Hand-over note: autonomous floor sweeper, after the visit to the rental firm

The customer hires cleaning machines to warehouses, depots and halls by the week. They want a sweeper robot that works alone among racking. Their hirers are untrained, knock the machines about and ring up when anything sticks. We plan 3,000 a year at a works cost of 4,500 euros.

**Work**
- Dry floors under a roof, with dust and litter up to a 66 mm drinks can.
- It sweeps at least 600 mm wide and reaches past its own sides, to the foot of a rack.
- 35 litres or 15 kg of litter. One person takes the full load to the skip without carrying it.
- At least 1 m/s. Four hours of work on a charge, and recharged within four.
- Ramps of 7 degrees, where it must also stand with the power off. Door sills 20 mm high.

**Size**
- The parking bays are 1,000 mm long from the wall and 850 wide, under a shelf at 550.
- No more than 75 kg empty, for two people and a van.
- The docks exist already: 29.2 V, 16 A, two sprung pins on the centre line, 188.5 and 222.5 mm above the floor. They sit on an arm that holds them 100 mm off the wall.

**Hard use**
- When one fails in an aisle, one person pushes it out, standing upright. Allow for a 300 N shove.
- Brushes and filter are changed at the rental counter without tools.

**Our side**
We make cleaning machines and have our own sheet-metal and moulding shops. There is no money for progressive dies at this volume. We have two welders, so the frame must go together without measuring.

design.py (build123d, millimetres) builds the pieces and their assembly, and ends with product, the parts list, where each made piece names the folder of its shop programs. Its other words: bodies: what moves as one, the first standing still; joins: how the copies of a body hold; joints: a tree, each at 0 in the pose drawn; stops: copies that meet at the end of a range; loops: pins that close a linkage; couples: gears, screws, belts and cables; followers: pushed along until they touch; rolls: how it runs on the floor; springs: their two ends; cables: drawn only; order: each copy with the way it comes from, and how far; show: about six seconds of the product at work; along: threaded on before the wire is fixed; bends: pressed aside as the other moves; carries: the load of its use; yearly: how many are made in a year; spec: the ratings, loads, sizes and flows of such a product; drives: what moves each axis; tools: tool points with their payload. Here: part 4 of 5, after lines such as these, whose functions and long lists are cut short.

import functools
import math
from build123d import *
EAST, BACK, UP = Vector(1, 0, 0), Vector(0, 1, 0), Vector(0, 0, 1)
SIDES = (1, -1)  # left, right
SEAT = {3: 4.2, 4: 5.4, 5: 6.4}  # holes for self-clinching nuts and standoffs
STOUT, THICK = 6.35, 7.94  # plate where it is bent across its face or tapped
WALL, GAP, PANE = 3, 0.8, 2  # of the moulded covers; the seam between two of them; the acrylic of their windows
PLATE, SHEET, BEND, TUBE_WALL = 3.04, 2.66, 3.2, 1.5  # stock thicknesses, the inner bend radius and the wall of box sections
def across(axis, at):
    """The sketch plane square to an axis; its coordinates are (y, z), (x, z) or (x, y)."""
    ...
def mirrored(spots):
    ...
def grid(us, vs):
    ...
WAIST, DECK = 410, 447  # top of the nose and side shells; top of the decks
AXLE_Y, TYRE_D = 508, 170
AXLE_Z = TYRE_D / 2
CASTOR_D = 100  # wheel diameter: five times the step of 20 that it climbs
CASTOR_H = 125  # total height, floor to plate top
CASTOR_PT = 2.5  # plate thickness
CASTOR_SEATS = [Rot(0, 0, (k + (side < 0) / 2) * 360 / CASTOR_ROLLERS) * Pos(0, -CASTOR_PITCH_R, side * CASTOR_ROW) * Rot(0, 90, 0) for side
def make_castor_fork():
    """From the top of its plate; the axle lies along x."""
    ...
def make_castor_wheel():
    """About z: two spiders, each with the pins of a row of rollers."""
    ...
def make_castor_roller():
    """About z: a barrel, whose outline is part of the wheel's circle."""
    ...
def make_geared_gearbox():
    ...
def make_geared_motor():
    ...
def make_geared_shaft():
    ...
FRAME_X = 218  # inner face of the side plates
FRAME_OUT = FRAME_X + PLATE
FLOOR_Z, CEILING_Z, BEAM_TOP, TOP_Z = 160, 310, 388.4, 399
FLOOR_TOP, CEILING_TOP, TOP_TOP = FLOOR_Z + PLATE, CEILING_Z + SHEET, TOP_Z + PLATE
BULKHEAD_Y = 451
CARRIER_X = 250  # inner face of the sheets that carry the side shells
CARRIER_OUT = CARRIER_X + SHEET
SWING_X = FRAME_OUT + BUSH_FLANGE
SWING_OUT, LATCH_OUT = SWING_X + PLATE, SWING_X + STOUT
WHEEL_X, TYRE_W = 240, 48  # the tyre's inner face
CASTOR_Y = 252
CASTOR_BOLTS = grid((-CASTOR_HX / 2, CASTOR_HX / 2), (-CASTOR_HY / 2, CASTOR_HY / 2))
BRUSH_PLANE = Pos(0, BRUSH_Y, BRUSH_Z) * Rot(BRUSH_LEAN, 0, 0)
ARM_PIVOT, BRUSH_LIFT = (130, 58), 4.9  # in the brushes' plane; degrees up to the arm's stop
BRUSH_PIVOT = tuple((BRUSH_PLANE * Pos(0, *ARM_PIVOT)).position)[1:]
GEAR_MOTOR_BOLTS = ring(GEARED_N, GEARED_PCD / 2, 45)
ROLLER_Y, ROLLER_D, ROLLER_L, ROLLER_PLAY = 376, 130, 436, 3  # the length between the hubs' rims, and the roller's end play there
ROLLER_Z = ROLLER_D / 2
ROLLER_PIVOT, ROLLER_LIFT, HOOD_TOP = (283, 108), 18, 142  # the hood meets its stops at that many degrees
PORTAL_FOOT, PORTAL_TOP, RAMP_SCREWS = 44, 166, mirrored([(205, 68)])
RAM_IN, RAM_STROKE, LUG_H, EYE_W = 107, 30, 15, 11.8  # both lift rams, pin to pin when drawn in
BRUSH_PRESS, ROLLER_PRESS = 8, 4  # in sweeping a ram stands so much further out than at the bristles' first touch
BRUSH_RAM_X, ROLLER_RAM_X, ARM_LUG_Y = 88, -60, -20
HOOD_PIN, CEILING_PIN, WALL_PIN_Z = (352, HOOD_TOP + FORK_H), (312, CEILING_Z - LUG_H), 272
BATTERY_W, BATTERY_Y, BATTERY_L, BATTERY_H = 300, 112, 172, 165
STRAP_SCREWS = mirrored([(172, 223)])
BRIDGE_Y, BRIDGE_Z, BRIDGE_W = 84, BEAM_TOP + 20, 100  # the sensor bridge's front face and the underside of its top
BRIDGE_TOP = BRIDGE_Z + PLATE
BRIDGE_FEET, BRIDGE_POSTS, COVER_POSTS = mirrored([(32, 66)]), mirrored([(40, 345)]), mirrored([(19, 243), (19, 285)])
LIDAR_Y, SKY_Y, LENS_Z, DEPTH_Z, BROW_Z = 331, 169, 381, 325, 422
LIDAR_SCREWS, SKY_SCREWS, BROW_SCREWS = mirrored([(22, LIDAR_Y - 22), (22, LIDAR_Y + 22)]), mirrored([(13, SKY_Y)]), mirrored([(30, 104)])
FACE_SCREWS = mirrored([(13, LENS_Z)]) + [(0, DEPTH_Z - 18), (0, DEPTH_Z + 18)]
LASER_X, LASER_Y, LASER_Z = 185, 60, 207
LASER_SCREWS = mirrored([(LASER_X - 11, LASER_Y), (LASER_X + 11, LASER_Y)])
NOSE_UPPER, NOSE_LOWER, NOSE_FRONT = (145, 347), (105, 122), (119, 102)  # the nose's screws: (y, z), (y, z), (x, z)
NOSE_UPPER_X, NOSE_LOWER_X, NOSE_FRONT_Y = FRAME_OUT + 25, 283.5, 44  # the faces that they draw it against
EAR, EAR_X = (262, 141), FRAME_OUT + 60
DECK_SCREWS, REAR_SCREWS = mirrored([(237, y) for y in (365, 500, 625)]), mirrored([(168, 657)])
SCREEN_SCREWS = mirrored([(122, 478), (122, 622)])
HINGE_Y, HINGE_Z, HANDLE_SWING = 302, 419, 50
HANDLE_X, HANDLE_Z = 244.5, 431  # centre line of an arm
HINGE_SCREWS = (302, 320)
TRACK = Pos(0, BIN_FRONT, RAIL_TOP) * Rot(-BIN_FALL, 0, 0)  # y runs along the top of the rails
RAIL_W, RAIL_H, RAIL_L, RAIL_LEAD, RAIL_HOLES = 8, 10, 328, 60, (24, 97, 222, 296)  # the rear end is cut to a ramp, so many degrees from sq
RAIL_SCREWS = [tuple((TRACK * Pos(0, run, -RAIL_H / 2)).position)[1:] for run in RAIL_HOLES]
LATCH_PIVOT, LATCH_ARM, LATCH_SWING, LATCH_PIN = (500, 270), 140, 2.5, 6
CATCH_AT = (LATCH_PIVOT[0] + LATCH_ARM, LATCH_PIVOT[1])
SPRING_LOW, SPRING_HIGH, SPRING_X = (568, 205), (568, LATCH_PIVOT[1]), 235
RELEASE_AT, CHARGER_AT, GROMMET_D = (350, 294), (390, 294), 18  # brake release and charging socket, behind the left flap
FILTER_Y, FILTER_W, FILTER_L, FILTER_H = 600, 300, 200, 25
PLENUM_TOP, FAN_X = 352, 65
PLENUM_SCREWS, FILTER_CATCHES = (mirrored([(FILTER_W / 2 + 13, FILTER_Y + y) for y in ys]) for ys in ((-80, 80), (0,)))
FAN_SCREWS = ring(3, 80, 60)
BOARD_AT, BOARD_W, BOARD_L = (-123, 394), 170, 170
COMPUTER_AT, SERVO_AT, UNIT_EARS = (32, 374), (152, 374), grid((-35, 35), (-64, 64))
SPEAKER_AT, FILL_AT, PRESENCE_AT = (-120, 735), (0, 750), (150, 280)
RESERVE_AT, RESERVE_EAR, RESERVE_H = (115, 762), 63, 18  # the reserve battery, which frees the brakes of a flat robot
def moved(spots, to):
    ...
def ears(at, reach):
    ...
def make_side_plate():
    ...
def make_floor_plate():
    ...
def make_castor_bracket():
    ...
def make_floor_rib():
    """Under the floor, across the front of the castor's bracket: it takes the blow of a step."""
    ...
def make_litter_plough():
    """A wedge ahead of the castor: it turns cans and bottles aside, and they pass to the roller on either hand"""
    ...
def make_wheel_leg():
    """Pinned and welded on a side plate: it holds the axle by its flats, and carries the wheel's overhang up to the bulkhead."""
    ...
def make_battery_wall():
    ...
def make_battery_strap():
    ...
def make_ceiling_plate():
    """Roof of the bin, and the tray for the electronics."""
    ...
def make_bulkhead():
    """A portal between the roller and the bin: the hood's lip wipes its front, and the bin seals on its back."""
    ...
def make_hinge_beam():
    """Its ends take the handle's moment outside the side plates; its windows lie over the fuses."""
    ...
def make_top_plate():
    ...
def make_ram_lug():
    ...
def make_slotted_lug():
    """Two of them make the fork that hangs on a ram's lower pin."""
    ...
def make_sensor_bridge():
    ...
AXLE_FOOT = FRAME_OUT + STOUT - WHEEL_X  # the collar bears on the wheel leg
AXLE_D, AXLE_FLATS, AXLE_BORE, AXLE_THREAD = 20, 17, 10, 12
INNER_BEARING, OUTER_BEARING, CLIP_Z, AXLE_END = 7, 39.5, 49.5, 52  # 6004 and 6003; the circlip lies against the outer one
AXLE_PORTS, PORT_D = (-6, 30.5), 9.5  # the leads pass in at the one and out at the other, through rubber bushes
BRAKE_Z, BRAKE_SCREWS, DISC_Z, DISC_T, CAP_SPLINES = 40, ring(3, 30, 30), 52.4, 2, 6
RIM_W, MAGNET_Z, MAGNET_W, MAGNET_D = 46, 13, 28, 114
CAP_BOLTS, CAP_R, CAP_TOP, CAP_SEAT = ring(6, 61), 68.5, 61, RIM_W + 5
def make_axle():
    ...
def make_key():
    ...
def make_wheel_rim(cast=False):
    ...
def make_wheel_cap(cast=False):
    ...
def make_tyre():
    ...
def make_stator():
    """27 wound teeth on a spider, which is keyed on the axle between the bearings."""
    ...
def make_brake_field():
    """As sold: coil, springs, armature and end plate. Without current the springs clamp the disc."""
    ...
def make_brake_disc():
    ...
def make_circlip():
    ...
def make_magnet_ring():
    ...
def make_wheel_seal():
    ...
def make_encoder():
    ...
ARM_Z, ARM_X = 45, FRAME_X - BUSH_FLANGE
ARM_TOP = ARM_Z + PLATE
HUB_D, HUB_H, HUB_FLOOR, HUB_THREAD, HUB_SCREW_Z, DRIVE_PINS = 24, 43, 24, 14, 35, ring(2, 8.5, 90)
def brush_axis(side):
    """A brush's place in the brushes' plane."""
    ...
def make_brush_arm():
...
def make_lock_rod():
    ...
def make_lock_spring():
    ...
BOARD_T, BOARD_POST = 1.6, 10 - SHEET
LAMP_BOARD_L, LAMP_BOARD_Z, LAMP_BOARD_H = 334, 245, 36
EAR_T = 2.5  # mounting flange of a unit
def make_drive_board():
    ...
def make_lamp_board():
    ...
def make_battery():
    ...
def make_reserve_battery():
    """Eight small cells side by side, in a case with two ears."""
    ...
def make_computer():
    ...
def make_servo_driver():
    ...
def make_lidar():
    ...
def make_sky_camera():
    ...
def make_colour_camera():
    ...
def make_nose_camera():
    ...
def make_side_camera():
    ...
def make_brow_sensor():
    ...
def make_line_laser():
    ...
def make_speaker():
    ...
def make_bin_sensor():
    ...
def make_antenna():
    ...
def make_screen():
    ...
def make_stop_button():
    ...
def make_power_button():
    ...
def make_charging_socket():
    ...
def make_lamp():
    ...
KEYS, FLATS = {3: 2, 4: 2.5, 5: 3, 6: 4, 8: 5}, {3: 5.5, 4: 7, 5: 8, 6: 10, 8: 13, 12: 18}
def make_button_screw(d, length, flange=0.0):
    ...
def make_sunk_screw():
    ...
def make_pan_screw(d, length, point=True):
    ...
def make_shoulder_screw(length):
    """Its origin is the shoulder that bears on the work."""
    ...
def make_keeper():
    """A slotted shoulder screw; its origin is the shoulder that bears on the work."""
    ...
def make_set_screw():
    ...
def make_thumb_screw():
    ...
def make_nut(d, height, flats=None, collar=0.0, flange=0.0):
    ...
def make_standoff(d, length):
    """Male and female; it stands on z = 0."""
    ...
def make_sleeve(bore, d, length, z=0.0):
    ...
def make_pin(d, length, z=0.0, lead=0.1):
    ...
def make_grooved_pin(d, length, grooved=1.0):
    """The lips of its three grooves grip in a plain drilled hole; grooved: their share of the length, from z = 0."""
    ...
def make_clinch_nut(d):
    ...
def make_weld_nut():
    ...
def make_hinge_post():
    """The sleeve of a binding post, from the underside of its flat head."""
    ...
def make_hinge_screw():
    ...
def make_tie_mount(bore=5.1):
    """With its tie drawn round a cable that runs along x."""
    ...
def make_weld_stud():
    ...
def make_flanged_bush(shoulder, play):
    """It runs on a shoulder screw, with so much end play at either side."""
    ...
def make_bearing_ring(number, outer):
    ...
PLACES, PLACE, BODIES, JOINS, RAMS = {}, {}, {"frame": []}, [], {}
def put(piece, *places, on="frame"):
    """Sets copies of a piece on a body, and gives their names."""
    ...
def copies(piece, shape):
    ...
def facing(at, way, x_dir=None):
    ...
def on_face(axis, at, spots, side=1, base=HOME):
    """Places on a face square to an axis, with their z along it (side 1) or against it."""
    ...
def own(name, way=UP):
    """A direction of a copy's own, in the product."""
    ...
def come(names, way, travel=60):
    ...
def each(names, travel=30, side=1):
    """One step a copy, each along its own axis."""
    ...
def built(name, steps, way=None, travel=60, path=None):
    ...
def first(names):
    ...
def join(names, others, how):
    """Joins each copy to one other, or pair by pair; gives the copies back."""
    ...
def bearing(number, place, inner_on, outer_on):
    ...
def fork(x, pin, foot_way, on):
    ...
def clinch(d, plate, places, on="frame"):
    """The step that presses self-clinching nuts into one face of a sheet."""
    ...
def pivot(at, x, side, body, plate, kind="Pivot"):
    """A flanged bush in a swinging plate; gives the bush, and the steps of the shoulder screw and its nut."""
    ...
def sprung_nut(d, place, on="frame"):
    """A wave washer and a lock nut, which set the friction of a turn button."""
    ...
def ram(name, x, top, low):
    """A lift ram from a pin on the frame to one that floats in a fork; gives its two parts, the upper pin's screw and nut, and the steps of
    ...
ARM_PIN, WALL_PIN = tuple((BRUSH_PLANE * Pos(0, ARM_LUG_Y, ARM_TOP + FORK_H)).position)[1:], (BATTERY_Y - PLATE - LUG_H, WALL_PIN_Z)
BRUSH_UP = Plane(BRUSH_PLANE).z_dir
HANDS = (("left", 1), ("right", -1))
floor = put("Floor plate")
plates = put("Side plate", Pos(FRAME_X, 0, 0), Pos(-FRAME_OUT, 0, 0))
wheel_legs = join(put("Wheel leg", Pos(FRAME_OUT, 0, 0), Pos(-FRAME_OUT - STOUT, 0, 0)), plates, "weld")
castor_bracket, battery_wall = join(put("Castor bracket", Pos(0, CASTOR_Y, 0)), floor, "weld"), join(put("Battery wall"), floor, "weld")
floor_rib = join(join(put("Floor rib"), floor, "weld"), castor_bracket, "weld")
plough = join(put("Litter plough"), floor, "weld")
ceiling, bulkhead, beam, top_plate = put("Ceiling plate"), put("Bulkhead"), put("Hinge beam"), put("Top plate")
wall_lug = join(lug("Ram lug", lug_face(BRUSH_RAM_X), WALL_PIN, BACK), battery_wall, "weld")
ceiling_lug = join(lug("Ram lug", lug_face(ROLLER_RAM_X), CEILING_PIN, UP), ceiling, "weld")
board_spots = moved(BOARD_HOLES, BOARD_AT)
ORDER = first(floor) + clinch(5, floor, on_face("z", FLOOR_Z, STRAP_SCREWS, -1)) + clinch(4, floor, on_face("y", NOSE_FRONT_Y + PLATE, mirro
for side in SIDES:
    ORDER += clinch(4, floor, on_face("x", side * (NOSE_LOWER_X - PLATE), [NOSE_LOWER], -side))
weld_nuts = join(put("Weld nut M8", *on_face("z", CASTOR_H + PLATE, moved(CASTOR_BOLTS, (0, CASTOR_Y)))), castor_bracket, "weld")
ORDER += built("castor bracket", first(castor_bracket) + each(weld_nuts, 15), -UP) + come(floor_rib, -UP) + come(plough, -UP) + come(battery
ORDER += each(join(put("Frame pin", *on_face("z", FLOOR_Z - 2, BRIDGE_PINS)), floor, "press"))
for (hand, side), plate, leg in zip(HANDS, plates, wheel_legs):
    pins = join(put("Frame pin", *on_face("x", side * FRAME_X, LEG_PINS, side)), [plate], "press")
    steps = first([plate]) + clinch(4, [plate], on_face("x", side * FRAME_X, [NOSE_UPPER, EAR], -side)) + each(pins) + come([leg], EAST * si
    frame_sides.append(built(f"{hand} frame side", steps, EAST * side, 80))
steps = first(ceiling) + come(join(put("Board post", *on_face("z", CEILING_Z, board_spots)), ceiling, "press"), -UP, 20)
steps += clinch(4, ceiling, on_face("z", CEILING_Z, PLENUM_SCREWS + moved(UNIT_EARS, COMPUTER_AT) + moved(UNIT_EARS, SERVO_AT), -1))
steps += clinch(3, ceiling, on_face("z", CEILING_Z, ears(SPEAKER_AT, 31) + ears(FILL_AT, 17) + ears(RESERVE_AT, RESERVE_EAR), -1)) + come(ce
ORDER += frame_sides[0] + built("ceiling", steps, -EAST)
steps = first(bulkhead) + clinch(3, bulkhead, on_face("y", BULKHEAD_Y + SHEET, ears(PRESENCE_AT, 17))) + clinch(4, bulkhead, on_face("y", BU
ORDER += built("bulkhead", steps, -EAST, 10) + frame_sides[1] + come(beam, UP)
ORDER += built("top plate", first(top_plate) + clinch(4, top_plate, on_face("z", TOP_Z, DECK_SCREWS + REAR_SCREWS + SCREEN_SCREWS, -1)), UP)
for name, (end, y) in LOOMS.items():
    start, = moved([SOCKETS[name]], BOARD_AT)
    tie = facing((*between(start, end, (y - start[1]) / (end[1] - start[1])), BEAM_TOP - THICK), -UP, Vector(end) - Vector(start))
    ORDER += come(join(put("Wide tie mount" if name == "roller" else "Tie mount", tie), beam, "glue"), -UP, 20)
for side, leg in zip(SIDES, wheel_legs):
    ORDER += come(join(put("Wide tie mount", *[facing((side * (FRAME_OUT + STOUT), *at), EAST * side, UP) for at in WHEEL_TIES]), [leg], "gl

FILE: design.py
ORDER += each(join(put("Grommet", *on_face("x", FRAME_X - 1.5, [RELEASE_AT, CHARGER_AT])), plates[:1], "press"))

# bin rails, seals and latch
for (hand, side), plate in zip(HANDS, plates):
    ORDER += come(put("Bin rail", TRACK * Pos(side * (FRAME_X - RAIL_W / 2), 0, 0)), -EAST * side, 30) + each(put("Tapping screw 2.9", *on_face("x", side * FRAME_OUT, RAIL_SCREWS, side)))
ORDER += come(join(put("Bin gasket"), ceiling, "glue"), BACK, 400) + come(join(put("Mouth gasket"), bulkhead, "glue"), BACK, 400)
latch = put("Latch arm", on="latch")
latch_bush, latch_pivot = pivot(LATCH_PIVOT, FRAME_OUT, 1, "latch", latch, "Latch")
latch_pin = join(put("Latch pin", *on_face("x", LATCH_OUT, [CATCH_AT], -1), on="latch"), latch, "press")
grip_posts = join(put("Grip post", *on_face("x", SWING_X, LEVER_POSTS), on="latch"), latch, "press")
ORDER += built("latch", first(latch) + each(latch_bush, 15, -1) + each(grip_posts), EAST, 60) + latch_pivot
latch_spring = put("Latch spring", Pos(SPRING_X, *SPRING_LOW))
ORDER += come(put("Nut M4", *on_face("x", LATCH_OUT, [SPRING_HIGH]), on="latch") + put("Nut M4", *on_face("x", FRAME_OUT, [SPRING_LOW])), EAST) + come(latch_spring, EAST)
ORDER += each(put("Screw M4x16", *on_face("x", SWING_X + 16, [SPRING_HIGH]), on="latch") + put("Screw M4x20", *on_face("x", FRAME_X + 20, [SPRING_LOW])))

# line lasers, and the sensor that sees the bin
ORDER += each(put("Bin sensor", facing((PRESENCE_AT[0], BULKHEAD_Y, PRESENCE_AT[1]), -BACK, EAST)) + put("Screw M3x8", *on_face("y", BULKHEAD_Y - EAR_T, ears(PRESENCE_AT, 17), -1)), 15)
ORDER += come(put("Line laser", *[Pos(side * LASER_X, LASER_Y, FLOOR_TOP) for side in SIDES]), UP, 80) + each(put("Screw M3x8", *on_face("z", FLOOR_Z, LASER_SCREWS, -1)))

# roller module
CRADLE = {"on": "cradle"}
spin = facing((0, ROLLER_Y, ROLLER_Z), EAST, BACK)
spin_back, motor_axis = facing((0, ROLLER_Y, ROLLER_Z), -EAST, BACK), spin * Pos(0, CENTRES, 0)
hood = put("Roller hood", **CRADLE)
cheeks = join(put("Drive cheek", **CRADLE) + put("Open cheek", **CRADLE), hood, "weld")
hood_fork = join(fork(ROLLER_RAM_X, HOOD_PIN, -UP, "cradle"), hood, "weld")


def clamped(piece, plane, screw, on):
    """The steps that clamp a rubber on a sheet."""
    place = plane.location
    return each(put(piece, place, on=on) + put("Clamp strip", place * Pos(0, 0, RUBBER), on=on) + put(screw, *on_face("z", RUBBER + SHEET, STRIP_SPOTS, 1, place), on=on), 15)


steps, roller_pivots = first(hood), []
for plane in (FLAP_PLANE, LIP_PLANE):
    steps += clinch(4, hood, on_face("z", -SHEET, STRIP_SPOTS, -1, plane.location), **CRADLE)
steps += come(hood_fork, UP) + built("drive cheek", first(cheeks[:1]) + clinch(4, cheeks[:1], on_face("x", SWING_X, CHEEK_NUTS, -1), **CRADLE), EAST)
steps += come(cheeks[1:], -EAST) + clamped("Hood flap", FLAP_PLANE, "Screw M4x12", "cradle") + clamped("Hood lip", LIP_PLANE, "Screw M4x12", "cradle")
for (hand, side), cheek in zip(HANDS, cheeks):
    bush, screwing = pivot(ROLLER_PIVOT, side * FRAME_OUT, side, "cradle", [cheek])
    steps, roller_pivots = steps + each(bush, 15, -1), roller_pivots + screwing
end_dowels = join(put("Locating pin", *on_face("x", -SWING_X, END_DOWELS, -1), **CRADLE), cheeks[1:], "press")
cartridge, roller_shaft = put("Bearing cartridge", spin, **CRADLE), put("Roller shaft", spin, on="roller")
inside = first(roller_shaft)
for k in range(2):
    inner, outer = bearing(6001, spin * Pos(0, 0, BEARING_X + 8 * k), "roller", "cradle")
    inside += come(join(inner, roller_shaft, "press") + join(outer, cartridge, "press"), EAST, 30)
drive_hub = put("Drive hub", spin, on="roller")
hub_pin = join(put("Hub pin", facing((HUB_PIN_X, ROLLER_Y, ROLLER_Z + 10), -UP), on="roller"), roller_shaft, "press")
roller = put("Roller brush", spin, on="roller")
steps += each(end_dowels) + built("cartridge", first(cartridge) + built("roller spindle", inside, EAST, 90), EAST, 90) + each(put("Screw M4x12", *on_face("z", FLANGE_X + FLANGE_T, CARTRIDGE_BOLTS, 1, spin), **CRADLE))
steps += come(drive_hub, -EAST) + each(hub_pin, 50) + come(roller, -EAST, 480)
roller_motor, motor_shaft = put("Roller motor", motor_axis, **CRADLE), put("Roller motor shaft", motor_axis, on="roller motor")
steps += come(roller_motor + motor_shaft, -EAST) + each(put("Locking screw M4x8", *on_face("z", SWING_OUT, MOTOR_BOLTS, 1, motor_axis), **CRADLE))
roller_pulley, motor_pulley, belt = put("Roller pulley", spin, on="roller"), put("Motor pulley", motor_axis, on="roller motor"), put("Belt", spin, **CRADLE)
steps += come(roller_pulley + motor_pulley, EAST, 40)
steps += each(put("Set screw", *on_face("x", SHAFT_FLAT[0] + 6, [(0, BELT_X - 9.6)], 1, spin), on="roller") + put("Set screw", *on_face("x", 9.5, [(0, BELT_X - 9.6)], 1, motor_axis), on="roller motor"), 15)
steps += [{"put": belt, "in_place": "wound"}]  # it is endless, and is slipped on with the motor low in its slots
steps += come(put("Belt cover", **CRADLE), EAST) + each(put("Locking screw M4x8", *on_face("x", SWING_OUT + 2.5, BELT_COVER_SCREWS), **CRADLE))


def skirt(x, side):
    face = x + side * RUBBER
    return come(put("Side skirt", Pos(min(x, face), 0, 0), **CRADLE), EAST * side, 20) + each(put("Flange screw", *on_face("x", face, SKIRT_SCREWS, side), **CRADLE))


steps += skirt(SWING_OUT, 1)
end_plate, idler_hub = put("End plate", **CRADLE), put("Idler hub", spin_back, on="roller")
inner, outer = bearing(6001, spin_back * Pos(0, 0, IDLER_X), "cradle", "roller")
inside = first(end_plate) + come(inner + join(outer, idler_hub, "press"), EAST, 20)
inside += each(put("Large washer", *on_face("x", -IDLER_X, [(ROLLER_Y, ROLLER_Z)]), **CRADLE) + put("Tapping screw 3.5", *on_face("x", 1 - IDLER_X, [(ROLLER_Y, ROLLER_Z)]), **CRADLE))
inside += skirt(END_FACE, -1) + come(put("Pull tab", **CRADLE), -EAST, 30) + each(put("Screw M4x12", *on_face("x", END_FACE - 2.5, TAB_SCREWS, -1), **CRADLE))
inside += each(put("Lock nut M4", *on_face("x", -SWING_OUT, SKIRT_SCREWS + TAB_SCREWS), **CRADLE)) + come(idler_hub, EAST, 50)
keepers = put("Keeper", *on_face("x", -SWING_OUT, KEEPERS, -1), **CRADLE)
steps += each(keepers) + built("end plate", inside, -EAST, 70)
TOGGLES = {}
for name, (_, z), keeper in zip(("upper toggle", "lower toggle"), TOGGLE_PIVOTS, keepers):
    place = facing((TOGGLE_X, TOGGLE_Y, z), BACK, -EAST)
    washer, toggle = put("Washer M4", *on_face("y", LUG_BACK, [(TOGGLE_X, z)]), **CRADLE), put("Toggle", place, on=name)
    steps += each(washer + toggle + put("Screw M4x16", place * Pos(0, 0, TOGGLE_SEAT), **CRADLE)) + sprung_nut(4, *on_face("y", LUG_BACK - WALL, [(TOGGLE_X, z)], -1), **CRADLE)
    TOGGLES[name] = (toggle[0], washer[0], keeper)
lift, upper, lower = ram("roller", ROLLER_RAM_X, CEILING_PIN, HOOD_PIN)
ORDER += built("roller module", steps + come(lift, UP) + lower, -UP, 340) + roller_pivots + each(upper, 320)
ramp = put("Ramp bar")
ORDER += built("ramp", first(ramp) + clamped("Ramp apron", RAMP_PLANE, "Screw M4x10", "frame"), BACK, 400) + each(put("Screw M4x8", *on_face("y", RAMP_EAR, RAMP_SCREWS)))

# castor
under, castor_axle = Pos(0, CASTOR_Y, 0), facing((0, CASTOR_Y, CASTOR_D / 2), EAST, BACK)
castor = put("Castor fork", under * Pos(0, 0, CASTOR_H)) + put("Castor wheel", castor_axle, on="castor wheel")
castor_rollers = put("Castor roller", *[castor_axle * seat for seat in CASTOR_SEATS], on="castor wheel")  # they run free on their pins, inside the bought wheel
ORDER += come(castor + castor_rollers, -UP, 100) + each(put("Screw M8x16", *on_face("z", CASTOR_H - CASTOR_PT, CASTOR_BOLTS, -1, under)))

# side brushes
ARM = {"on": "brush arm"}
brush_arm = put("Brush arm", BRUSH_PLANE, **ARM)
arm_fork = join(fork(BRUSH_RAM_X, ARM_PIN, -BRUSH_UP, "brush arm"), brush_arm, "weld")
steps, brush_pivots, brush_steps, brush_drives, bristles = first(brush_arm) + come(arm_fork, BRUSH_UP), [], [], [], []
for hand, side in HANDS:
    axis, turning = BRUSH_PLANE * brush_axis(side), {"on": f"{hand} brush"}
    up = Plane(axis).z_dir
    bush, screwing = pivot(BRUSH_PIVOT, side * FRAME_X, -side, "brush arm", brush_arm)
    flange = axis * Pos(0, 0, ARM_TOP) * Rot(180, 0, 0)
    can = put("Brush motor", flange, **ARM)
    brush_drives.append(put("Brush gearbox", flange, **ARM) + put("Brush gearbox shaft", flange, **turning))
    hub, disc = put("Brush hub", axis, **turning), put("Brush disc", axis, **turning)
    pins = join(put("Drive pin", *on_face("z", 9, DRIVE_PINS, -1, axis), **turning), hub, "press")
    bristles += join(put("Bristle ring", axis, **turning), disc, "glue")
    steps += each(bush, 15, -1) + come(brush_drives[-1] + can, up) + built(f"{hand} hub", first(hub) + each(pins, 20), -up, 30)
    steps += each(put("Set screw", *on_face("x", 9, [(0, HUB_SCREW_Z)], 1, axis), **turning), 15) + come(put("Brush housing", axis, **ARM), -up)
    steps += each(put("Screw M4x12", *on_face("z", ARM_Z - 2.5, GEAR_MOTOR_BOLTS, -1, axis), **ARM))
    brush_steps += built(f"{hand} side brush", first(disc) + come(bristles[-1:], -up), -up, 30) + each(put("Thumb screw", *on_face("z", -3, [(0, 0)], -1, axis), **turning))
    brush_pivots += screwing
lift, upper, lower = ram("brush", BRUSH_RAM_X, WALL_PIN, ARM_PIN)
ORDER += built("brush module", steps + come(lift, UP) + lower, -UP, 260) + brush_pivots + each(upper)

# hub motors
WHEELS = {}
for hand, side in HANDS:
    hub, wheel = facing((side * WHEEL_X, AXLE_Y, AXLE_Z), EAST * side, BACK * side), f"{hand} wheel"
    out = EAST * side
    axle, rim, cap = put("Axle", hub), put("Wheel rim", hub, on=wheel), put("Wheel cap", hub, on=wheel)
    magnets, tyre = join(put("Magnet ring", hub, on=wheel), rim, "glue"), join(put("Tyre", hub, on=wheel), rim, "glue")
    seal, stator = join(put("Wheel seal", hub, on=wheel), rim, "press"), put("Stator", hub)
    inner, outer = bearing(6004, hub * Pos(0, 0, INNER_BEARING), "frame", wheel)
    steps = first(rim) + come(tyre, -out) + come(magnets, out) + come(join(inner, axle, "press") + join(outer, rim, "press"), out) + come(seal, -out, 20) + come(axle, -out, 100)
    lead_bushes = join(put("Lead bush", *on_face("y", 8.5, [(0, AXLE_PORTS[0])], 1, hub), *on_face("y", 4.7, [(0, AXLE_PORTS[1])], 1, hub)), axle, "press")
    steps += [{"put": put("Key", hub), "path": [[0, 0, -6], [side * 60, 0, 0]]}] + each(lead_bushes[:1], 90) + [{"put": lead_bushes[1:], "path": [[0, 0, 12], [side * 60, 0, 0]]}]
    brake = put("Brake field", hub) + put("Brake disc", hub, on=wheel)
    steps += built(f"{hand} stator", first(stator) + come(brake, out, 20) + each(put("Screw M3x30", *on_face("z", MAGNET_Z + 1, BRAKE_SCREWS, -1, hub)), 40), out)
    inner, outer = bearing(6003, hub * Pos(0, 0, OUTER_BEARING), "frame", wheel)
    steps += come(join(inner, axle, "press") + join(outer, cap, "press"), out, 20) + come(join(put("Circlip", hub), axle, "snap"), out, 20)
    steps += come(join(put("Wheel encoder", hub * Pos(0, 0, AXLE_END)), axle, "glue"), out, 20)
    steps += built(f"{hand} cap", first(cap) + come(join(put("Encoder magnet", hub * Pos(0, 0, CAP_TOP - 6), on=wheel), cap, "glue"), -out, 30), out, 30)
    steps += each(put("Screw M4x12", *on_face("z", CAP_SEAT, CAP_BOLTS, 1, hub), on=wheel))
    ORDER += built(f"{hand} hub motor", steps, out, 80)
    ORDER += each(put("Axle nut", *on_face("z", AXLE_FOOT - STOUT, [(0, 0)], -1, hub)))
    WHEELS[wheel] = (stator + magnets, tyre[0], side)

# filter, fan and electronics
middle = Pos(0, FILTER_Y, 0)
fan_axis = middle * Pos(FAN_X, 0, PLENUM_TOP)
fan = put("Fan case", fan_axis) + put("Fan wheel", fan_axis, on="fan")
plenum = put("Plenum", middle)
steps = first(plenum) + come(fan, UP) + each(put("Tapping screw 3.5", *on_face("z", 2.5, FAN_SCREWS, 1, fan_axis)))
steps += come(join(put("Filter seal", middle), plenum, "glue"), -UP)
ORDER += built("fan module", steps, path=[[0, 0, 3], [0, 320, 0]]) + each(put("Screw M4x8", *on_face("z", CEILING_TOP + 2.5, PLENUM_SCREWS)), 100)
ORDER += come(put("Filter", middle), -UP)
filter_catches = []
for (hand, side), at in zip(HANDS, FILTER_CATCHES):
    filter_catches += put("Filter catch", Pos(*at, CEILING_Z - SHEET) * Rot(0, 0, 90 - 90 * side), on=f"{hand} filter catch")
    ORDER += come(filter_catches[-1:], -UP) + each(put("Sunk screw", *on_face("z", CEILING_Z - SHEET, [at], -1))) + sprung_nut(4, Pos(*at, CEILING_TOP + 2.5))
for piece, at, reach in (("Speaker", SPEAKER_AT, 31), ("Bin sensor", FILL_AT, 17), ("Reserve battery", RESERVE_AT, RESERVE_EAR)):
    ORDER += each(put(piece, Pos(*at, CEILING_TOP)) + put("Screw M3x8", *on_face("z", CEILING_TOP + EAR_T, ears(at, reach))), 15)
ORDER += [{"put": put("Drive board", Pos(*BOARD_AT, CEILING_TOP + BOARD_POST)), "path": [[0, 0, 3], [0, -200, 0]]}]
ORDER += each(put("Screw M3x8", *on_face("z", CEILING_TOP + BOARD_POST + BOARD_T, board_spots)), 100)
for piece, at in (("Computer", COMPUTER_AT), ("Servo driver", SERVO_AT)):
    ORDER += come(put(piece, Pos(*at, CEILING_TOP)), -BACK, 200) + each(put("Screw M4x8", *on_face("z", CEILING_TOP + EAR_T, moved(UNIT_EARS, at))), 100)
ORDER += come(put("Battery", Pos(0, BATTERY_Y, FLOOR_TOP)), UP, 260) + come(put("Battery strap"), UP, 260) + each(put("Screw M5x8", *on_face("z", FLOOR_TOP + SHEET, STRAP_SCREWS)))

# sensor bridge
bridge = put("Sensor bridge")
steps = first(bridge) + clinch(4, bridge, on_face("z", BRIDGE_Z, COVER_POSTS, -1)) + clinch(5, bridge, on_face("z", FLOOR_TOP + PLATE, BRIDGE_FEET))
for piece, y, screws in (("Lidar", LIDAR_Y, LIDAR_SCREWS), ("Sky camera", SKY_Y, SKY_SCREWS), ("Brow sensor", BROW_SCREWS[0][1], BROW_SCREWS)):
    steps += each(put(piece, Pos(0, y, BRIDGE_TOP)) + put("Screw M3x8", *on_face("z", BRIDGE_Z, screws, -1)), 20)
steps += each(put("Colour camera", facing((0, BRIDGE_Y, LENS_Z), -BACK, EAST)) + put("Nose camera", facing((0, BRIDGE_Y, DEPTH_Z), -BACK, UP)))
steps += each(put("Screw M3x8", *on_face("y", BRIDGE_Y + PLATE, FACE_SCREWS)) + put("Post 30", *on_face("z", BRIDGE_TOP, COVER_POSTS)), 15)
ORDER += each(put("Post 20", *on_face("z", BEAM_TOP, BRIDGE_POSTS))) + built("sensor bridge", steps, UP, 300)
ORDER += each(put("Screw M5x8", *on_face("z", FLOOR_Z, BRIDGE_FEET, -1)) + put("Screw M4x8", *on_face("z", BRIDGE_TOP, BRIDGE_POSTS)), 15)

# bin
BIN = {"on": "bin"}
tub, catch = put("Bin tub", **BIN), put("Bin catch", BIN_SIDE, **BIN)
steps = first(tub) + come(catch, EAST, 30) + each(put("Screw M4x8", *on_face("x", -WALL, CATCH_SCREWS, -1, BIN_SIDE), **BIN))
flap_axis = Pos(0, *FLAP_HINGE) * Rot(-FLAP_OPEN, 0, 0)
flap = put("Bin flap", flap_axis, on="bin flap")
flap_springs = [put(f"{hand.capitalize()} flap spring", Pos(side * (FLAP_NOTCH[0] + COIL_L / 2 + 0.5), *FLAP_HINGE), **BIN)[0] for hand, side in HANDS]
flap_pins = [name for side in SIDES for name in put("Flap pin", *on_face("x", side * (FLAP_X - 10), [(0, 0)], side, flap_axis), on="bin flap")]
steps += built("flap", first(flap) + come(flap_springs[:1], EAST, 20) + come(flap_springs[1:], -EAST, 20), path=[[0, 30, 0], [0, 0, 300]]) + each(join(flap_pins, flap, "press"))
bar, BAR_BODIES = BIN_REAR * Pos(0, BAR_Y, 0), ["bin", "bar second", "bar third", "bar grip"]
trolley = [put("Bar tube", bar, **BIN), *[put(f"{body.capitalize()} tube", *[bar * Pos(side * BAR_X, 0, 0) for side in SIDES], on=body) for body in BAR_BODIES[1:3]],
           put("Bar grip", bar, on="bar grip"), put("Bar button", bar, on="bar button")]
steps += come(put("Bin stiffener", *[BIN_REAR * Pos(0, 0, z) for z in STIFFENER_Z], **BIN), Plane(BIN_REAR).y_dir) + come(sum(trolley, []), own(trolley[0][0], BACK))
for x, seat in zip(STIFFENER_BOLTS, (STIFFENER_T + BAR_FOOT_T, STIFFENER_T)):
    steps += each(put("Screw M5x20", *on_face("y", seat, mirrored(grid((x,), STIFFENER_Z)), 1, BIN_REAR), **BIN))
steps += each(put("Flange nut M5", *on_face("y", -WALL, TUB_REAR_HOLES, -1, BIN_REAR), **BIN))
BIN_AXLES = []
for (hand, side), base in zip(HANDS, BIN_WALLS):
    inside = first(put("Bin brace", base * Pos(min(0, side * SHEET), 0, 0), **BIN))
    for place in on_face("x", side * SHEET, BIN_WHEELS, side, base):
        BIN_AXLES.append(place)
        inside += each(put("Bin wheel", place * Pos(0, 0, 0.5), on=f"bin wheel {len(BIN_AXLES)}") + put("Wheel screw", place, **BIN), 45)
        inside += each(put("Lock nut M6", place * Pos(0, 0, -SHEET) * Rot(180, 0, 0), **BIN), 15)
    flank = put(f"{hand.capitalize()} flank", **BIN)
    ends = [facing((side * (post_foot(z) + POST_L), y, z), -EAST * side) for y, z in FLANK_POSTS]
    inside += built(f"{hand} flank", first(flank) + each(join(put("Insert M4", *ends, **BIN), flank, "press") + put("Post 70", *ends, **BIN)), EAST * side, 60)
    inside += each(put("Screw M4x10", *[facing((side * (bin_wall(z) - 0.08), y, z), -EAST * side) for y, z in FLANK_POSTS], **BIN))
    steps += built(f"{hand} brace", inside, Plane(base).x_dir * side, 100)
    steps += each(put("Bin washer", *on_face("x", -side * WALL, BRACE_SCREWS, -side, base), **BIN) + put("Screw M4x8", *on_face("x", -side * (WALL + BIN_WASHER), BRACE_SCREWS, -side, base), **BIN), 15)
BIN_WAY = Plane(TRACK).y_dir
ORDER += built("bin", steps, BIN_WAY, 400) + each(latch_pin, 100, -1)

# side shells with their pods, then the doors
for hand, side in HANDS:
    out, name = EAST * side, hand.capitalize()
    ORDER += each(put("Post 25", *on_face("x", side * FRAME_OUT, [NOSE_UPPER], side)) + put("Post 60", *on_face("x", side * FRAME_OUT, [EAR], side)))
    carrier = put(f"{name} carrier")
    pod = facing((side * CARRIER_OUT, *tuple(POD_PLANE.origin)[1:]), out, POD_PLANE.x_dir * side)
    seat = pod * CAMERA_SEAT
    eye = first(put("Camera bracket", pod)) + each(put("Side camera", seat) + put("Screw M3x8", *on_face("z", -SHEET, ears((0, 0), 18), -1, seat)))
    steps = first(carrier) + built(f"{hand} camera", eye, out) + each(put("Screw M3x8", *on_face("x", side * CARRIER_X, POD_SCREWS, -side)))
    for piece, at in (("Release button", RELEASE_AT), ("Charging socket", CHARGER_AT)) * (side > 0):
        steps += each(put(piece, *on_face("x", CARRIER_OUT, [at])) + put("Power button nut", *on_face("x", CARRIER_X, [at], -1)), 40)
    cowl, window = put(f"{name} pod"), POD_WINDOW.offset(-PANE)
    pane = put("Pod window", facing(*[(side * v.X, v.Y, v.Z) for v in (window.origin, window.z_dir, window.x_dir)]))
    steps += come(put(f"{name} shell"), out, 200) + built(f"{hand} pod", first(cowl) + each(join(pane, cowl, "glue")), out)
    steps += each(put("Tapping screw 3.5", *on_face("x", side * CARRIER_X, SHELL_BOSSES + POD_BOSSES, -side)))
    ORDER += built(f"{hand} side", steps, out, 200) + each(put("Screw M4x8", *on_face("x", side * (EAR_X + WALL), [EAR], side)))
    for piece, spots in ((("Left door", DOOR_MAGNETS + LEFT_MAGNETS), ("Left flap", UPPER_MAGNETS)) if side > 0 else (("Right door", DOOR_MAGNETS + UPPER_MAGNETS),)):
        panel = put(piece)
        magnets = join(join(put("Door magnet", *on_face("x", side * CARRIER_OUT, spots, side)), panel, "glue"), carrier, "magnet")
        ORDER += built(piece.lower(), first(panel) + come(magnets, -out, 10), out)
grip = put("Release grip", on="latch")
ORDER += come(grip, EAST)
join(grip_posts, grip, "press")

# nose
nose = put("Nose shell")
steps = first(nose) + come(join(put("Light bar"), nose, "glue"), -BACK, 20) + come(join(put("Laser window", *[laser_plane(side).location for side in SIDES]), nose, "glue"), -BACK, 30)
steps += each(join(put("Lens window", LENS_SEAT) + put("Depth window", across("y", DEPTH_SEAT_Y).location), nose, "glue"))
for k, z in enumerate(CONTACT_Z):
    contact, spots = put("Dock contact", Pos(0, DOCK_Y, z)), [(x, z) for x in CONTACT_STUDS]
    steps += built(f"contact {k + 1}", first(contact) + each(join(put("Contact stud", *on_face("y", DOCK_Y, spots)), contact, "weld")), -BACK, 30)
    steps += each(put("Washer M4", *on_face("y", DOCK_Y + WALL, spots)) + put("Brass nut M4", *on_face("y", DOCK_Y + WALL + 0.8, spots[:1])), 20)
    steps += each(put("Ring terminal", *on_face("y", TERMINAL_Y, spots[:1])) + put("Lock nut M4", *on_face("y", TERMINAL_Y + 0.8, spots[:1]), *on_face("y", DOCK_Y + WALL + 0.8, spots[1:])), 20)
steps += come(put("Lamp board", facing((0, LAMP_BOARD_Y + BOARD_T, LAMP_BOARD_Z), -BACK, EAST)), BACK) + each(put("Tapping screw 2.9", *on_face("y", LAMP_BOARD_Y + BOARD_T, LAMP_SCREWS)))
steps += come(join(put("Bumper switch"), nose, "glue"), -BACK, 130) + come(join(put("Bumper band"), nose, "glue"), -BACK, 130)
ORDER += built("nose", steps, -BACK, 300) + each(put("Screw M4x8", *on_face("y", NOSE_FRONT_Y - WALL, mirrored([NOSE_FRONT]), -1)), 50)
for hand, side in HANDS:
    ORDER += each(put("Screw M4x8", *on_face("x", side * (NOSE_UPPER_X + WALL), [NOSE_UPPER], side), *on_face("x", side * (NOSE_LOWER_X + WALL), [NOSE_LOWER], side)))

# decks
rear_deck, screen_deck, cover = put("Rear deck"), put("Screen deck"), put("Top cover")
rests = join(put("Handle rest", *on_face("z", WAIST, mirrored([(HANDLE_X, CROSS_Y)]), -1)), rear_deck, "glue")
ORDER += come(rear_deck, UP, 100) + each(put("Screw M4x16", *on_face("z", WAIST, DECK_SCREWS + REAR_SCREWS))) + come(rests, UP)
steps = first(screen_deck)
for piece, at in (("Stop button", STOP_AT), ("Power button", POWER_AT)):
    steps += each(put(piece, Pos(*at, BUTTON_Z)) + put(f"{piece} nut", *on_face("z", BUTTON_Z - WALL, [at], -1)), 50)
screen = put("Screen")
steps += come(join(put("Deck seal"), screen_deck, "glue"), UP)
steps += each(join(join(put("Screen magnet", *on_face("z", SCREEN_Z, SCREEN_MAGNETS)), screen_deck, "glue"), screen, "magnet"))
ORDER += built("screen deck", steps, UP, 80) + each(put("Screw M4x8", *on_face("z", TOP_TOP + WALL, SCREEN_SCREWS)), 50) + come(screen, UP)
brow = join(put("Brow bezel"), cover, "glue")
steps = first(cover) + come(brow, -BACK, 30) + come(join(put("Brow window", across("y", BROW_SEAT_Y + PANE).location), brow, "glue"), BACK, 20)
steps += come(join(put("Antenna", Pos(110, 280, DECK - WALL)), cover, "glue"), -UP)
for hand, side in HANDS:
    light = join(put(f"{hand.capitalize()} light"), cover, "glue")
    steps += built(f"{hand} light", first(light) + each(join(put("Blue lamp", *on_face("x", side * (LED_X - 7), [SHOULDER_LED], side)), light, "glue"), 20, -1), EAST * side, 60)
steps += come(join(put("Sky window", Pos(0, SKY_Y, SKY_Z)), cover, "glue"), UP)
cover_screws, glass = put("Screw M4x8", *on_face("z", COVER_SEAT, COVER_POSTS)), put("Plinth glass")
magnets = join(join(put("Glass magnet", *on_face("z", PLINTH_TOP - PANE, COVER_POSTS, -1)), glass, "glue"), cover_screws, "magnet")
covering = built("top cover", steps, UP, 100) + each(cover_screws) + built("plinth glass", first(glass) + come(magnets, -UP, 15), UP)

# handle
HANDLE = {"on": "handle"}
cross_axis = Pos(0, CROSS_Y, HANDLE_Z)
cross_tube, bow = put("Cross tube", cross_axis, **HANDLE), put("Handle bow", Pos(0, 0, HANDLE_Z), on="bow")
lock_spring = put("Lock spring", cross_axis * facing((-LOCK_SPRING_L / 2, 0, 0), EAST), **HANDLE)
steps, hinging, arms, knuckles, blocks, tees, spacers, stop_pins, frictions = first(cross_tube) + come(lock_spring, EAST, 320), [], [], [], [], [], [], [], []
for hand, side in HANDS:
    turn, sliding = cross_axis * Rot(0, 90 - 90 * side, 0), {"on": f"{hand} slider"}
    steps += come(put("Lock rod", turn, **sliding), EAST * side, 240) + come(put("Slider", turn * Pos(SLIDER_X, 0, 0), **sliding), EAST * side, 220)
    steps += come(join(put("Rod guide", turn, **HANDLE), cross_tube, "glue"), EAST * side, 20)
    spacers += put("Slider spacer", cross_axis * Pos(side * SLIDER_SCREW, 0, LOCK_D / 2), **sliding)
    steps += each(spacers[-1:] + put("Screw M3x16", cross_axis * Pos(side * SLIDER_SCREW, 0, LOCK_D / 2 + 10), **sliding))
legs = first(bow)
for hand, side in HANDS:
    middle = Pos(side * HANDLE_X, 0, 0)
    arms += put("Handle arm", middle * Pos(0, 0, HANDLE_Z), **HANDLE)
    knuckles += put("Knuckle", middle, **HANDLE)
    blocks += put("Hinge block", middle)
    stop_pins += join(put("Stop pin", middle * Pos(0, STOP_PIN_Y, HANDLE_Z - 18), on="bow"), bow, "press")
    tees += join(join(put("Handle tee", middle * cross_axis * Rot(0, 0, 90 - 90 * side), **HANDLE), arms[-1:], "glue"), cross_tube, "glue")
    bush = join(put("Hinge bush", middle * facing((-12, HINGE_Y, HINGE_Z), EAST), **HANDLE), knuckles[-1:], "press")
    frictions += join(put("Friction washer", *[middle * facing((way * ARM_W / 2, HINGE_Y, HINGE_Z), EAST * way) for way in SIDES], **HANDLE), knuckles[-1:], "glue")
    steps += built(f"{hand} arm", first(knuckles[-1:]) + each(bush + frictions[-2:]) + come(arms[-1:], BACK) + each(put("Locking screw M4x12", *on_face("z", DECK, [(0, y) for y in KNUCKLE_SCREWS], 1, middle), **HANDLE)), EAST * side, 30)
    steps += come(tees[-1:], UP)
    ORDER += come(blocks[-1:], UP, 80) + each(put("Screw M5x12", *on_face("z", BEAM_TOP + 4, [(0, y) for y in HINGE_SCREWS], 1, middle)), 70)
    hinging += each([name for piece, way in (("Hinge post", -side), ("Hinge screw", side)) for name in put(piece, *on_face("x", way * HINGE_SEAT, [(HINGE_Y, HINGE_Z)], way, middle))], 50)
steps += [{**come(bow, BACK, 360)[0], "aside": {name: [-side * SLIDER_TRAVEL, 0, 0] for hand, side in HANDS for name in BODIES[f"{hand} slider"]}}] + each(stop_pins, 40, -1)
ORDER += built("handle", steps, UP, 80) + hinging + covering + brush_steps

if __name__ == "__main__":
    assembly = Compound(children=[
        *copies("Floor plate", make_floor_plate()),  # Floor plate
        *copies("Floor rib", make_floor_rib()),  # Floor rib
        *copies("Side plate", make_side_plate()),  # Side plate
        *copies("Wheel leg", make_wheel_leg()),  # Wheel leg
        *copies("Castor bracket", make_castor_bracket()),  # Castor bracket
        *copies("Litter plough", make_litter_plough()),  # Litter plough
        *copies("Battery wall", make_battery_wall()),  # Battery wall
        *copies("Ceiling plate", make_ceiling_plate()),  # Ceiling plate
        *copies("Bulkhead", make_bulkhead()),  # Bulkhead
        *copies("Hinge beam", make_hinge_beam()),  # Hinge beam
        *copies("Top plate", make_top_plate()),  # Top plate
        *copies("Ram lug", make_ram_lug()),  # Ram lug
        *copies("Slotted lug", make_slotted_lug()),  # Slotted lug
        *copies("Battery strap", make_battery_strap()),  # Battery strap
        *copies("Roller hood", make_roller_hood()),  # Roller hood
        *copies("Ramp bar", make_ramp_bar()),  # Ramp bar
        *copies("Drive cheek", make_drive_cheek()),  # Drive cheek
        *copies("Open cheek", make_open_cheek()),  # Open cheek
        *copies("Brush arm", make_brush_arm()),  # Brush arm
        *copies("Left carrier", make_left_carrier()),  # Left carrier
        *copies("Right carrier", make_right_carrier()),  # Right carrier
        *copies("Latch arm", make_latch_arm()),  # Latch arm
        *copies("Bin catch", make_bin_catch()),  # Bin catch
        *copies("Bin brace", make_bin_brace()),  # Bin brace
        *copies("Clamp strip", make_clamp_strip()),  # Clamp strip
        *copies("Filter catch", make_filter_catch()),  # Filter catch
        *copies("Camera bracket", make_camera_bracket()),  # Camera bracket
        *copies("Sensor bridge", make_sensor_bridge()),  # Sensor bridge
        *copies("Rod guide", make_rod_guide()),  # Rod guide
        *copies("Nose shell", make_nose_shell()),  # Nose shell
        *copies("Left shell", make_left_shell()),  # Left shell
        *copies("Right shell", make_right_shell()),  # Right shell
        *copies("Left door", make_left_door()),  # Left door
        *copies("Left flap", make_left_flap()),  # Left flap
        *copies("Right door", make_right_door()),  # Right door
        *copies("Top cover", make_top_cover()),  # Top cover
        *copies("Screen deck", make_screen_deck()),  # Screen deck
        *copies("Rear deck", make_rear_deck()),  # Rear deck
        *copies("Left flank", make_left_flank()),  # Left flank
        *copies("Right flank", make_right_flank()),  # Right flank
        *copies("Brow bezel", make_brow_bezel()),  # Brow bezel
        *copies("Belt cover", make_belt_cover()),  # Belt cover
        *copies("Left pod", make_left_pod()),  # Left pod
        *copies("Right pod", make_right_pod()),  # Right pod
        *copies("Plenum", make_plenum()),  # Plenum
        *copies("Brush housing", make_brush_housing()),  # Brush housing
        *copies("Bin tub", make_bin_tub()),  # Bin tub
        *copies("Bin flap", make_bin_flap()),  # Bin flap
        *copies("Brush disc", make_brush_disc()),  # Brush disc
        *copies("End plate", make_end_plate()),  # End plate
        *copies("Drive hub", make_drive_hub()),  # Drive hub
        *copies("Idler hub", make_idler_hub()),  # Idler hub
        *copies("Handle tee", make_handle_tee()),  # Handle tee
        *copies("Pull tab", make_pull_tab()),  # Pull tab
        *copies("Toggle", make_toggle()),  # Toggle
        *copies("Release grip", make_release_grip()),  # Release grip
        *copies("Slider", make_slider()),  # Slider
        *copies("Light bar", make_light_bar()),  # Light bar
        *copies("Left light", make_left_light()),  # Left light
        *copies("Right light", make_right_light()),  # Right light
        *copies("Laser window", make_laser_window()),  # Laser window
        *copies("Lens window", make_lens_window()),  # Lens window
        *copies("Depth window", make_depth_window()),  # Depth window
        *copies("Brow window", make_brow_window()),  # Brow window
        *copies("Pod window", make_pod_window()),  # Pod window
        *copies("Plinth glass", make_plinth_glass()),  # Plinth glass
        *copies("Sky window", make_sky_window()),  # Sky window
        *copies("Bumper band", make_bumper_band()),  # Bumper band
        *copies("Tyre", make_tyre()),  # Tyre
        *copies("Hood flap", make_hood_flap()),  # Hood flap
        *copies("Hood lip", make_hood_lip()),  # Hood lip
        *copies("Ramp apron", make_ramp_apron()),  # Ramp apron
        *copies("Side skirt", make_side_skirt()),  # Side skirt
        *copies("Bin gasket", make_bin_gasket()),  # Bin gasket
        *copies("Mouth gasket", make_mouth_gasket()),  # Mouth gasket
        *copies("Filter seal", make_filter_seal()),  # Filter seal
        *copies("Deck seal", make_deck_seal()),  # Deck seal
        *copies("Wheel rim", make_wheel_rim()),  # Wheel rim
        *copies("Wheel cap", make_wheel_cap()),  # Wheel cap
        *copies("Hinge block", make_hinge_block()),  # Hinge block
        *copies("Knuckle", make_knuckle()),  # Knuckle
        *copies("Handle arm", make_handle_arm()),  # Handle arm
        *copies("Cross tube", make_cross_tube()),  # Cross tube
        *copies("Bin stiffener", make_bin_stiffener()),  # Bin stiffener
        *copies("Handle bow", make_handle_bow()),  # Handle bow
        *copies("Brush hub", make_brush_hub()),  # Brush hub
        *copies("Bearing cartridge", make_cartridge()),  # Bearing cartridge
        *copies("Axle", make_axle()),  # Axle
        *copies("Roller shaft", make_roller_shaft()),  # Roller shaft
        *copies("Lock rod", make_lock_rod()),  # Lock rod
        *copies("Bin rail", make_bin_rail()),  # Bin rail
        *copies("Dock contact", make_dock_contact()),  # Dock contact
        *copies("Drive board", make_drive_board()),  # Drive board
        *copies("Lamp board", make_lamp_board()),  # Lamp board
        *copies("Lock spring", make_lock_spring()),  # Lock spring
        *copies("Latch spring", make_latch_spring()),  # Latch spring
        *copies("Castor fork", make_castor_fork()),  # Castor fork
        *copies("Castor wheel", make_castor_wheel()),  # Castor wheel

        *copies("Castor roller", make_castor_roller()),  # Castor roller
        *copies("Bin wheel", make_bin_wheel()),  # Bin wheel
        *copies("Left flap spring", make_left_flap_spring()),  # Left flap spring
        *copies("Right flap spring", make_right_flap_spring()),  # Right flap spring
        *copies("Bar tube", make_bar_tube()),  # Bar tube
        *copies("Bar second tube", make_bar_stage(1)),  # Bar second tube
        *copies("Bar third tube", make_bar_stage(2)),  # Bar third tube
        *copies("Bar grip", make_bar_grip()),  # Bar grip
        *copies("Bar button", make_bar_button()),  # Bar button
        *copies("Stator", make_stator()),  # Stator
        *copies("Magnet ring", make_magnet_ring()),  # Magnet ring
        *copies("Brake field", make_brake_field()),  # Brake field
        *copies("Brake disc", make_brake_disc()),  # Brake disc
        *copies("Wheel seal", make_wheel_seal()),  # Wheel seal
        *copies("Wheel encoder", make_encoder()),  # Wheel encoder
        *copies("Encoder magnet", make_pin(6, 2.5, lead=0.03)),  # Encoder magnet
        *copies("Door magnet", make_pin(6, 3, lead=0.03)),  # Door magnet
        *copies("Screen magnet", make_pin(10, 3, lead=0.02)),  # Screen magnet
        *copies("Brush gearbox", make_geared_gearbox()),  # Brush gearbox
        *copies("Brush motor", make_geared_motor()),  # Brush motor
        *copies("Brush gearbox shaft", make_geared_shaft()),  # Brush gearbox shaft
        *copies("Bristle ring", make_bristle_ring()),  # Bristle ring
        *copies("Roller brush", make_roller_brush()),  # Roller brush
        *copies("Ram case", make_ram_case()),  # Ram case
        *copies("Ram rod", make_ram_rod()),  # Ram rod
        *copies("Roller motor", make_roller_motor()),  # Roller motor
        *copies("Roller motor shaft", make_roller_motor_shaft()),  # Roller motor shaft
        *copies("Roller pulley", make_roller_pulley()),  # Roller pulley
        *copies("Motor pulley", make_motor_pulley()),  # Motor pulley
        *copies("Belt", make_belt()),  # Belt
        *copies("Filter", make_filter()),  # Filter
        *copies("Fan case", make_fan_case()),  # Fan case
        *copies("Fan wheel", make_fan_wheel()),  # Fan wheel
        *copies("Reserve battery", make_reserve_battery()),  # Reserve battery
        *copies("Battery", make_battery()),  # Battery
        *copies("Computer", make_computer()),  # Computer
        *copies("Servo driver", make_servo_driver()),  # Servo driver
        *copies("Lidar", make_lidar()),  # Lidar
        *copies("Sky camera", make_sky_camera()),  # Sky camera
        *copies("Colour camera", make_colour_camera()),  # Colour camera
        *copies("Nose camera", make_nose_camera()),  # Nose camera
        *copies("Side camera", make_side_camera()),  # Side camera
        *copies("Brow sensor", make_brow_sensor()),  # Brow sensor
        *copies("Line laser", make_line_laser()),  # Line laser
        *copies("Speaker", make_speaker()),  # Speaker
        *copies("Bin sensor", make_bin_sensor()),  # Bin sensor
        *copies("Antenna", make_antenna()),  # Antenna
        *copies("Screen", make_screen()),  # Screen
        *copies("Stop button", make_stop_button()),  # Stop button
        *copies("Stop button nut", make_nut(22, 4, 26)),  # Stop button nut
        *copies("Power button", make_power_button()),  # Power button
        *copies("Power button nut", make_nut(16, 3, 19)),  # Power button nut
        *copies("Release button", make_power_button()),  # Release button
        *copies("Charging socket", make_charging_socket()),  # Charging socket
        *copies("Blue lamp", make_lamp()),  # Blue lamp
        *copies("Bumper switch", make_bumper_switch()),  # Bumper switch
        *copies("Screw M3x8", make_button_screw(3, 8)),  # Screw M3x8
        *copies("Screw M3x30", make_button_screw(3, 30)),  # Screw M3x30
        *copies("Screw M4x8", make_button_screw(4, 8)),  # Screw M4x8
        *copies("Screw M4x10", make_button_screw(4, 10)),  # Screw M4x10
        *copies("Screw M4x12", make_button_screw(4, 12)),  # Screw M4x12
        *copies("Screw M4x16", make_button_screw(4, 16)),  # Screw M4x16
        *copies("Screw M4x20", make_button_screw(4, 20)),  # Screw M4x20
        *copies("Screw M5x8", make_button_screw(5, 8)),  # Screw M5x8
        *copies("Screw M5x12", make_button_screw(5, 12)),  # Screw M5x12
        *copies("Screw M5x20", make_button_screw(5, 20)),  # Screw M5x20
        *copies("Screw M8x16", make_button_screw(8, 16)),  # Screw M8x16
        *copies("Locking screw M4x8", make_button_screw(4, 8)),  # Locking screw M4x8
        *copies("Locking screw M4x12", make_button_screw(4, 12)),  # Locking screw M4x12
        *copies("Keeper", make_keeper()),  # Keeper
        *copies("Sunk screw", make_sunk_screw()),  # Sunk screw
        *copies("Screw M3x16", make_pan_screw(3, 16, False)),  # Screw M3x16
        *copies("Tapping screw 2.9", make_pan_screw(2.9, 9.5)),  # Tapping screw 2.9
        *copies("Tapping screw 3.5", make_pan_screw(3.5, 9.5)),  # Tapping screw 3.5
        *copies("Pivot screw", make_shoulder_screw(6)),  # Pivot screw
        *copies("Latch screw", make_shoulder_screw(10)),  # Latch screw
        *copies("Ram screw", make_shoulder_screw(12)),  # Ram screw
        *copies("Fork screw", make_shoulder_screw(20)),  # Fork screw
        *copies("Wheel screw", make_shoulder_screw(25)),  # Wheel screw
        *copies("Set screw", make_set_screw()),  # Set screw
        *copies("Thumb screw", make_thumb_screw()),  # Thumb screw
        *copies("Nut M4", make_nut(4, 3.2)),  # Nut M4
        *copies("Brass nut M4", make_nut(4, 3.2)),  # Brass nut M4
        *copies("Lock nut M4", make_nut(4, 3.2, collar=1.8)),  # Lock nut M4
        *copies("Clinch nut M3", make_clinch_nut(3)),  # Clinch nut M3
        *copies("Clinch nut M4", make_clinch_nut(4)),  # Clinch nut M4
        *copies("Clinch nut M5", make_clinch_nut(5)),  # Clinch nut M5
        *copies("Board post", make_sleeve(3, SEAT[3], 10)),  # Board post
        *copies("Wave washer M4", make_sleeve(4.3, 9, 0.5)),  # Wave washer M4
        *copies("Bin washer", make_sleeve(4.3, 12, BIN_WASHER)),  # Bin washer
        *copies("Flange nut M5", make_nut(5, 5.3, collar=1.8, flange=11.8)),  # Flange nut M5
        *copies("Flange screw", make_button_screw(4, 12, 9.4)),  # Flange screw
        *copies("Friction washer", make_sleeve(8.2, 18, 1.2)),  # Friction washer
        *copies("Hinge post", make_hinge_post()),  # Hinge post
        *copies("Hinge screw", make_hinge_screw()),  # Hinge screw
        *copies("Key", make_key()),  # Key
        *copies("Circlip", make_circlip()),  # Circlip
        *copies("Lead bush", make_sleeve(7.5, PORT_D + 0.3, 4)),  # Lead bush
        *copies("Grommet", make_sleeve(12, GROMMET_D + 0.3, 6)),  # Grommet
        *copies("Tie mount", make_tie_mount()),  # Tie mount
        *copies("Wide tie mount", make_tie_mount(7.6)),  # Wide tie mount
        *copies("Glass magnet", make_pin(6, GLASS_MAGNET, lead=0.03)),  # Glass magnet
        *copies("Lock nut M6", make_nut(6, 5.2, collar=1.8)),  # Lock nut M6
        *copies("Weld nut M8", make_weld_nut()),  # Weld nut M8
        *copies("Axle nut", make_nut(AXLE_THREAD, 12, collar=1.8, flange=26)),  # Axle nut
        *copies("Washer M4", make_sleeve(4.3, 9, 0.8)),  # Washer M4
        *copies("Washer M6", make_sleeve(6.4, 12, 1.6)),  # Washer M6
        *copies("Large washer", make_sleeve(3.7, 15, 1)),  # Large washer
        *copies("Ring terminal", make_sleeve(4.3, 8, 0.8)),  # Ring terminal
        *copies("Insert M4", make_sleeve(4, 5, 8, -8)),  # Insert M4
        *copies("Contact stud", make_weld_stud()),  # Contact stud
        *copies("Post 20", make_standoff(4, 20)),  # Post 20
        *copies("Post 25", make_standoff(4, 25)),  # Post 25
        *copies("Post 30", make_standoff(4, 30)),  # Post 30
        *copies("Post 60", make_standoff(4, 60)),  # Post 60
        *copies("Post 70", make_standoff(4, 70)),  # Post 70
        *copies("Latch pin", make_grooved_pin(6, 20, 0.5)),  # Latch pin
        *copies("Grip post", make_grooved_pin(6, 45)),  # Grip post
        *copies("Locating pin", make_grooved_pin(4, 8, 0.5)),  # Locating pin
        *copies("Hub pin", make_grooved_pin(4, 20)),  # Hub pin
        *copies("Drive pin", make_grooved_pin(3, 12, 0.5)),  # Drive pin
        *copies("Stop pin", make_grooved_pin(5, 32)),  # Stop pin
        *copies("Frame pin", make_grooved_pin(5, 10, 0.5)),  # Frame pin
        *copies("Flap pin", make_grooved_pin(4, 20, 0.5)),  # Flap pin
        *copies("Pivot bush", make_flanged_bush(6, 0.5)),  # Pivot bush
        *copies("Latch bush", make_flanged_bush(10, 0.1)),  # Latch bush
        *copies("Hinge bush", make_sleeve(8.05, 10.05, 24)),  # Hinge bush
        *copies("Slider spacer", make_sleeve(3.2, 6, 10)),  # Slider spacer
        *copies("Handle rest", make_pin(10, 5, -5)),  # Handle rest
        *copies("Bearing 6001 inner ring", make_bearing_ring(6001, False)),  # Bearing 6001 inner ring
        *copies("Bearing 6001 outer ring", make_bearing_ring(6001, True)),  # Bearing 6001 outer ring
        *copies("Bearing 6003 inner ring", make_bearing_ring(6003, False)),  # Bearing 6003 inner ring
        *copies("Bearing 6003 outer ring", make_bearing_ring(6003, True)),  # Bearing 6003 outer ring
        *copies("Bearing 6004 inner ring", make_bearing_ring(6004, False)),  # Bearing 6004 inner ring
        *copies("Bearing 6004 outer ring", make_bearing_ring(6004, True)),  # Bearing 6004 outer ring
    ])


def made(folder, material, finish, **more):
    return {"folder": folder, "material": material, "finish": finish, **more}


def bought(name, material=None, finish=None, grams=None, **more):
    return {key: value for key, value in {"bought": name, "material": material, "finish": finish, "grams": grams, **more}.items() if value is not None}


def thread(male, d, start, end, pitch=None):
    return {"male": male, "d": d, "pitch": pitch or {3: 0.5, 4: 0.7, 5: 0.8, 6: 1}[d], "from": list(start), "to": list(end)}


def tapped(d, spots, start, end):
    return [thread(False, d, (*spot, start), (*spot, end)) for spot in spots]


def standoff(d, length):
    return bought(f"male-female hexagon standoff M{d} x {length} + 6", "steel", "zinc steel", round(length * FLATS[d] ** 2 * 0.006, 1),
                  threads=[thread(True, d, (0, 0, 0), (0, 0, -6)), thread(False, d, (0, 0, length), (0, 0, length - min(9, length - 1)))])


def hinge(name, on, moves, at, axis, **more):
    return {"name": name, "type": "hinge", "on": on, "moves": moves, "at": list(at), "axis": list(axis), **more}


def slide(name, on, moves, at, axis, travel, **more):
    return {"name": name, "type": "slide", "on": on, "moves": moves, "at": list(at), "axis": list(axis), "range": travel, **more}


def swing(name, pivot_, length):
    """The degrees by which a ram of that length lifts its arm."""
    top, low = (Vector(point[1:]) - Vector(pivot_) for point in RAMS[name][1:3])
    return round(top.get_angle(low) - math.degrees(math.acos((top.length ** 2 + low.length ** 2 - length ** 2) / (2 * top.length * low.length))), 2)


STEEL, POWDER = "mild steel S235", "#1d1d1f paint"
GREY, DARK, BLACK, GREEN = "#62666a paint", "#2e2f32 plastic", "#111113 plastic", "#8cc63f plastic"
CASTOR = "omni wheel castor in a rigid fork, top plate 77 x 67, 100 x 31, two rows of six polyurethane rollers, 60 kg"
HUB_MOTOR = "frameless outer-rotor motor 114 x 28, 24 V 200 W, 7 N m, Hall sensors"
GEAR_MOTOR = "planetary gear motor 42 mm, 24 V, 110 rpm, 2.7 N m, encoder"
ROLLER_MOTOR = "brushless motor 57 mm with driver, 24 V 125 W, 3000 rpm, 0.4 N m"
RAM = "electric linear actuator 24 V 15 W, 200 N, 10 mm/s, stroke 30, self-locking, end switches, potentiometer"
BRAKE = "spring-applied pancake brake 104 x 14, 24 V 18 W, 9 N m"
FLAP_SPRING = "torsion spring 1.2 x 10, 4.25 coils, legs 20, 3.1 N mm a degree, wound up 60 degrees"
TROLLEY = "telescopic trolley handle for cases, 4 sections, 246 to 801, push-button lock, 25 kg"
FAN = "brushless blower motor 144 x 38 with impeller and driver, 24 V 60 W, 4000 rpm"
STROKES = {name: [round(along.length - RAM_IN - out, 2) for out in (RAM_STROKE, 0)] for name, (*_, along) in RAMS.items()}
LIFTS = {"brush": ("brush arm", BRUSH_PIVOT, -EAST, BRUSH_LIFT, -BRUSH_UP, arm_fork, BRUSH_PRESS), "roller": ("cradle", ROLLER_PIVOT, EAST, ROLLER_LIFT, -UP, hood_fork, ROLLER_PRESS)}
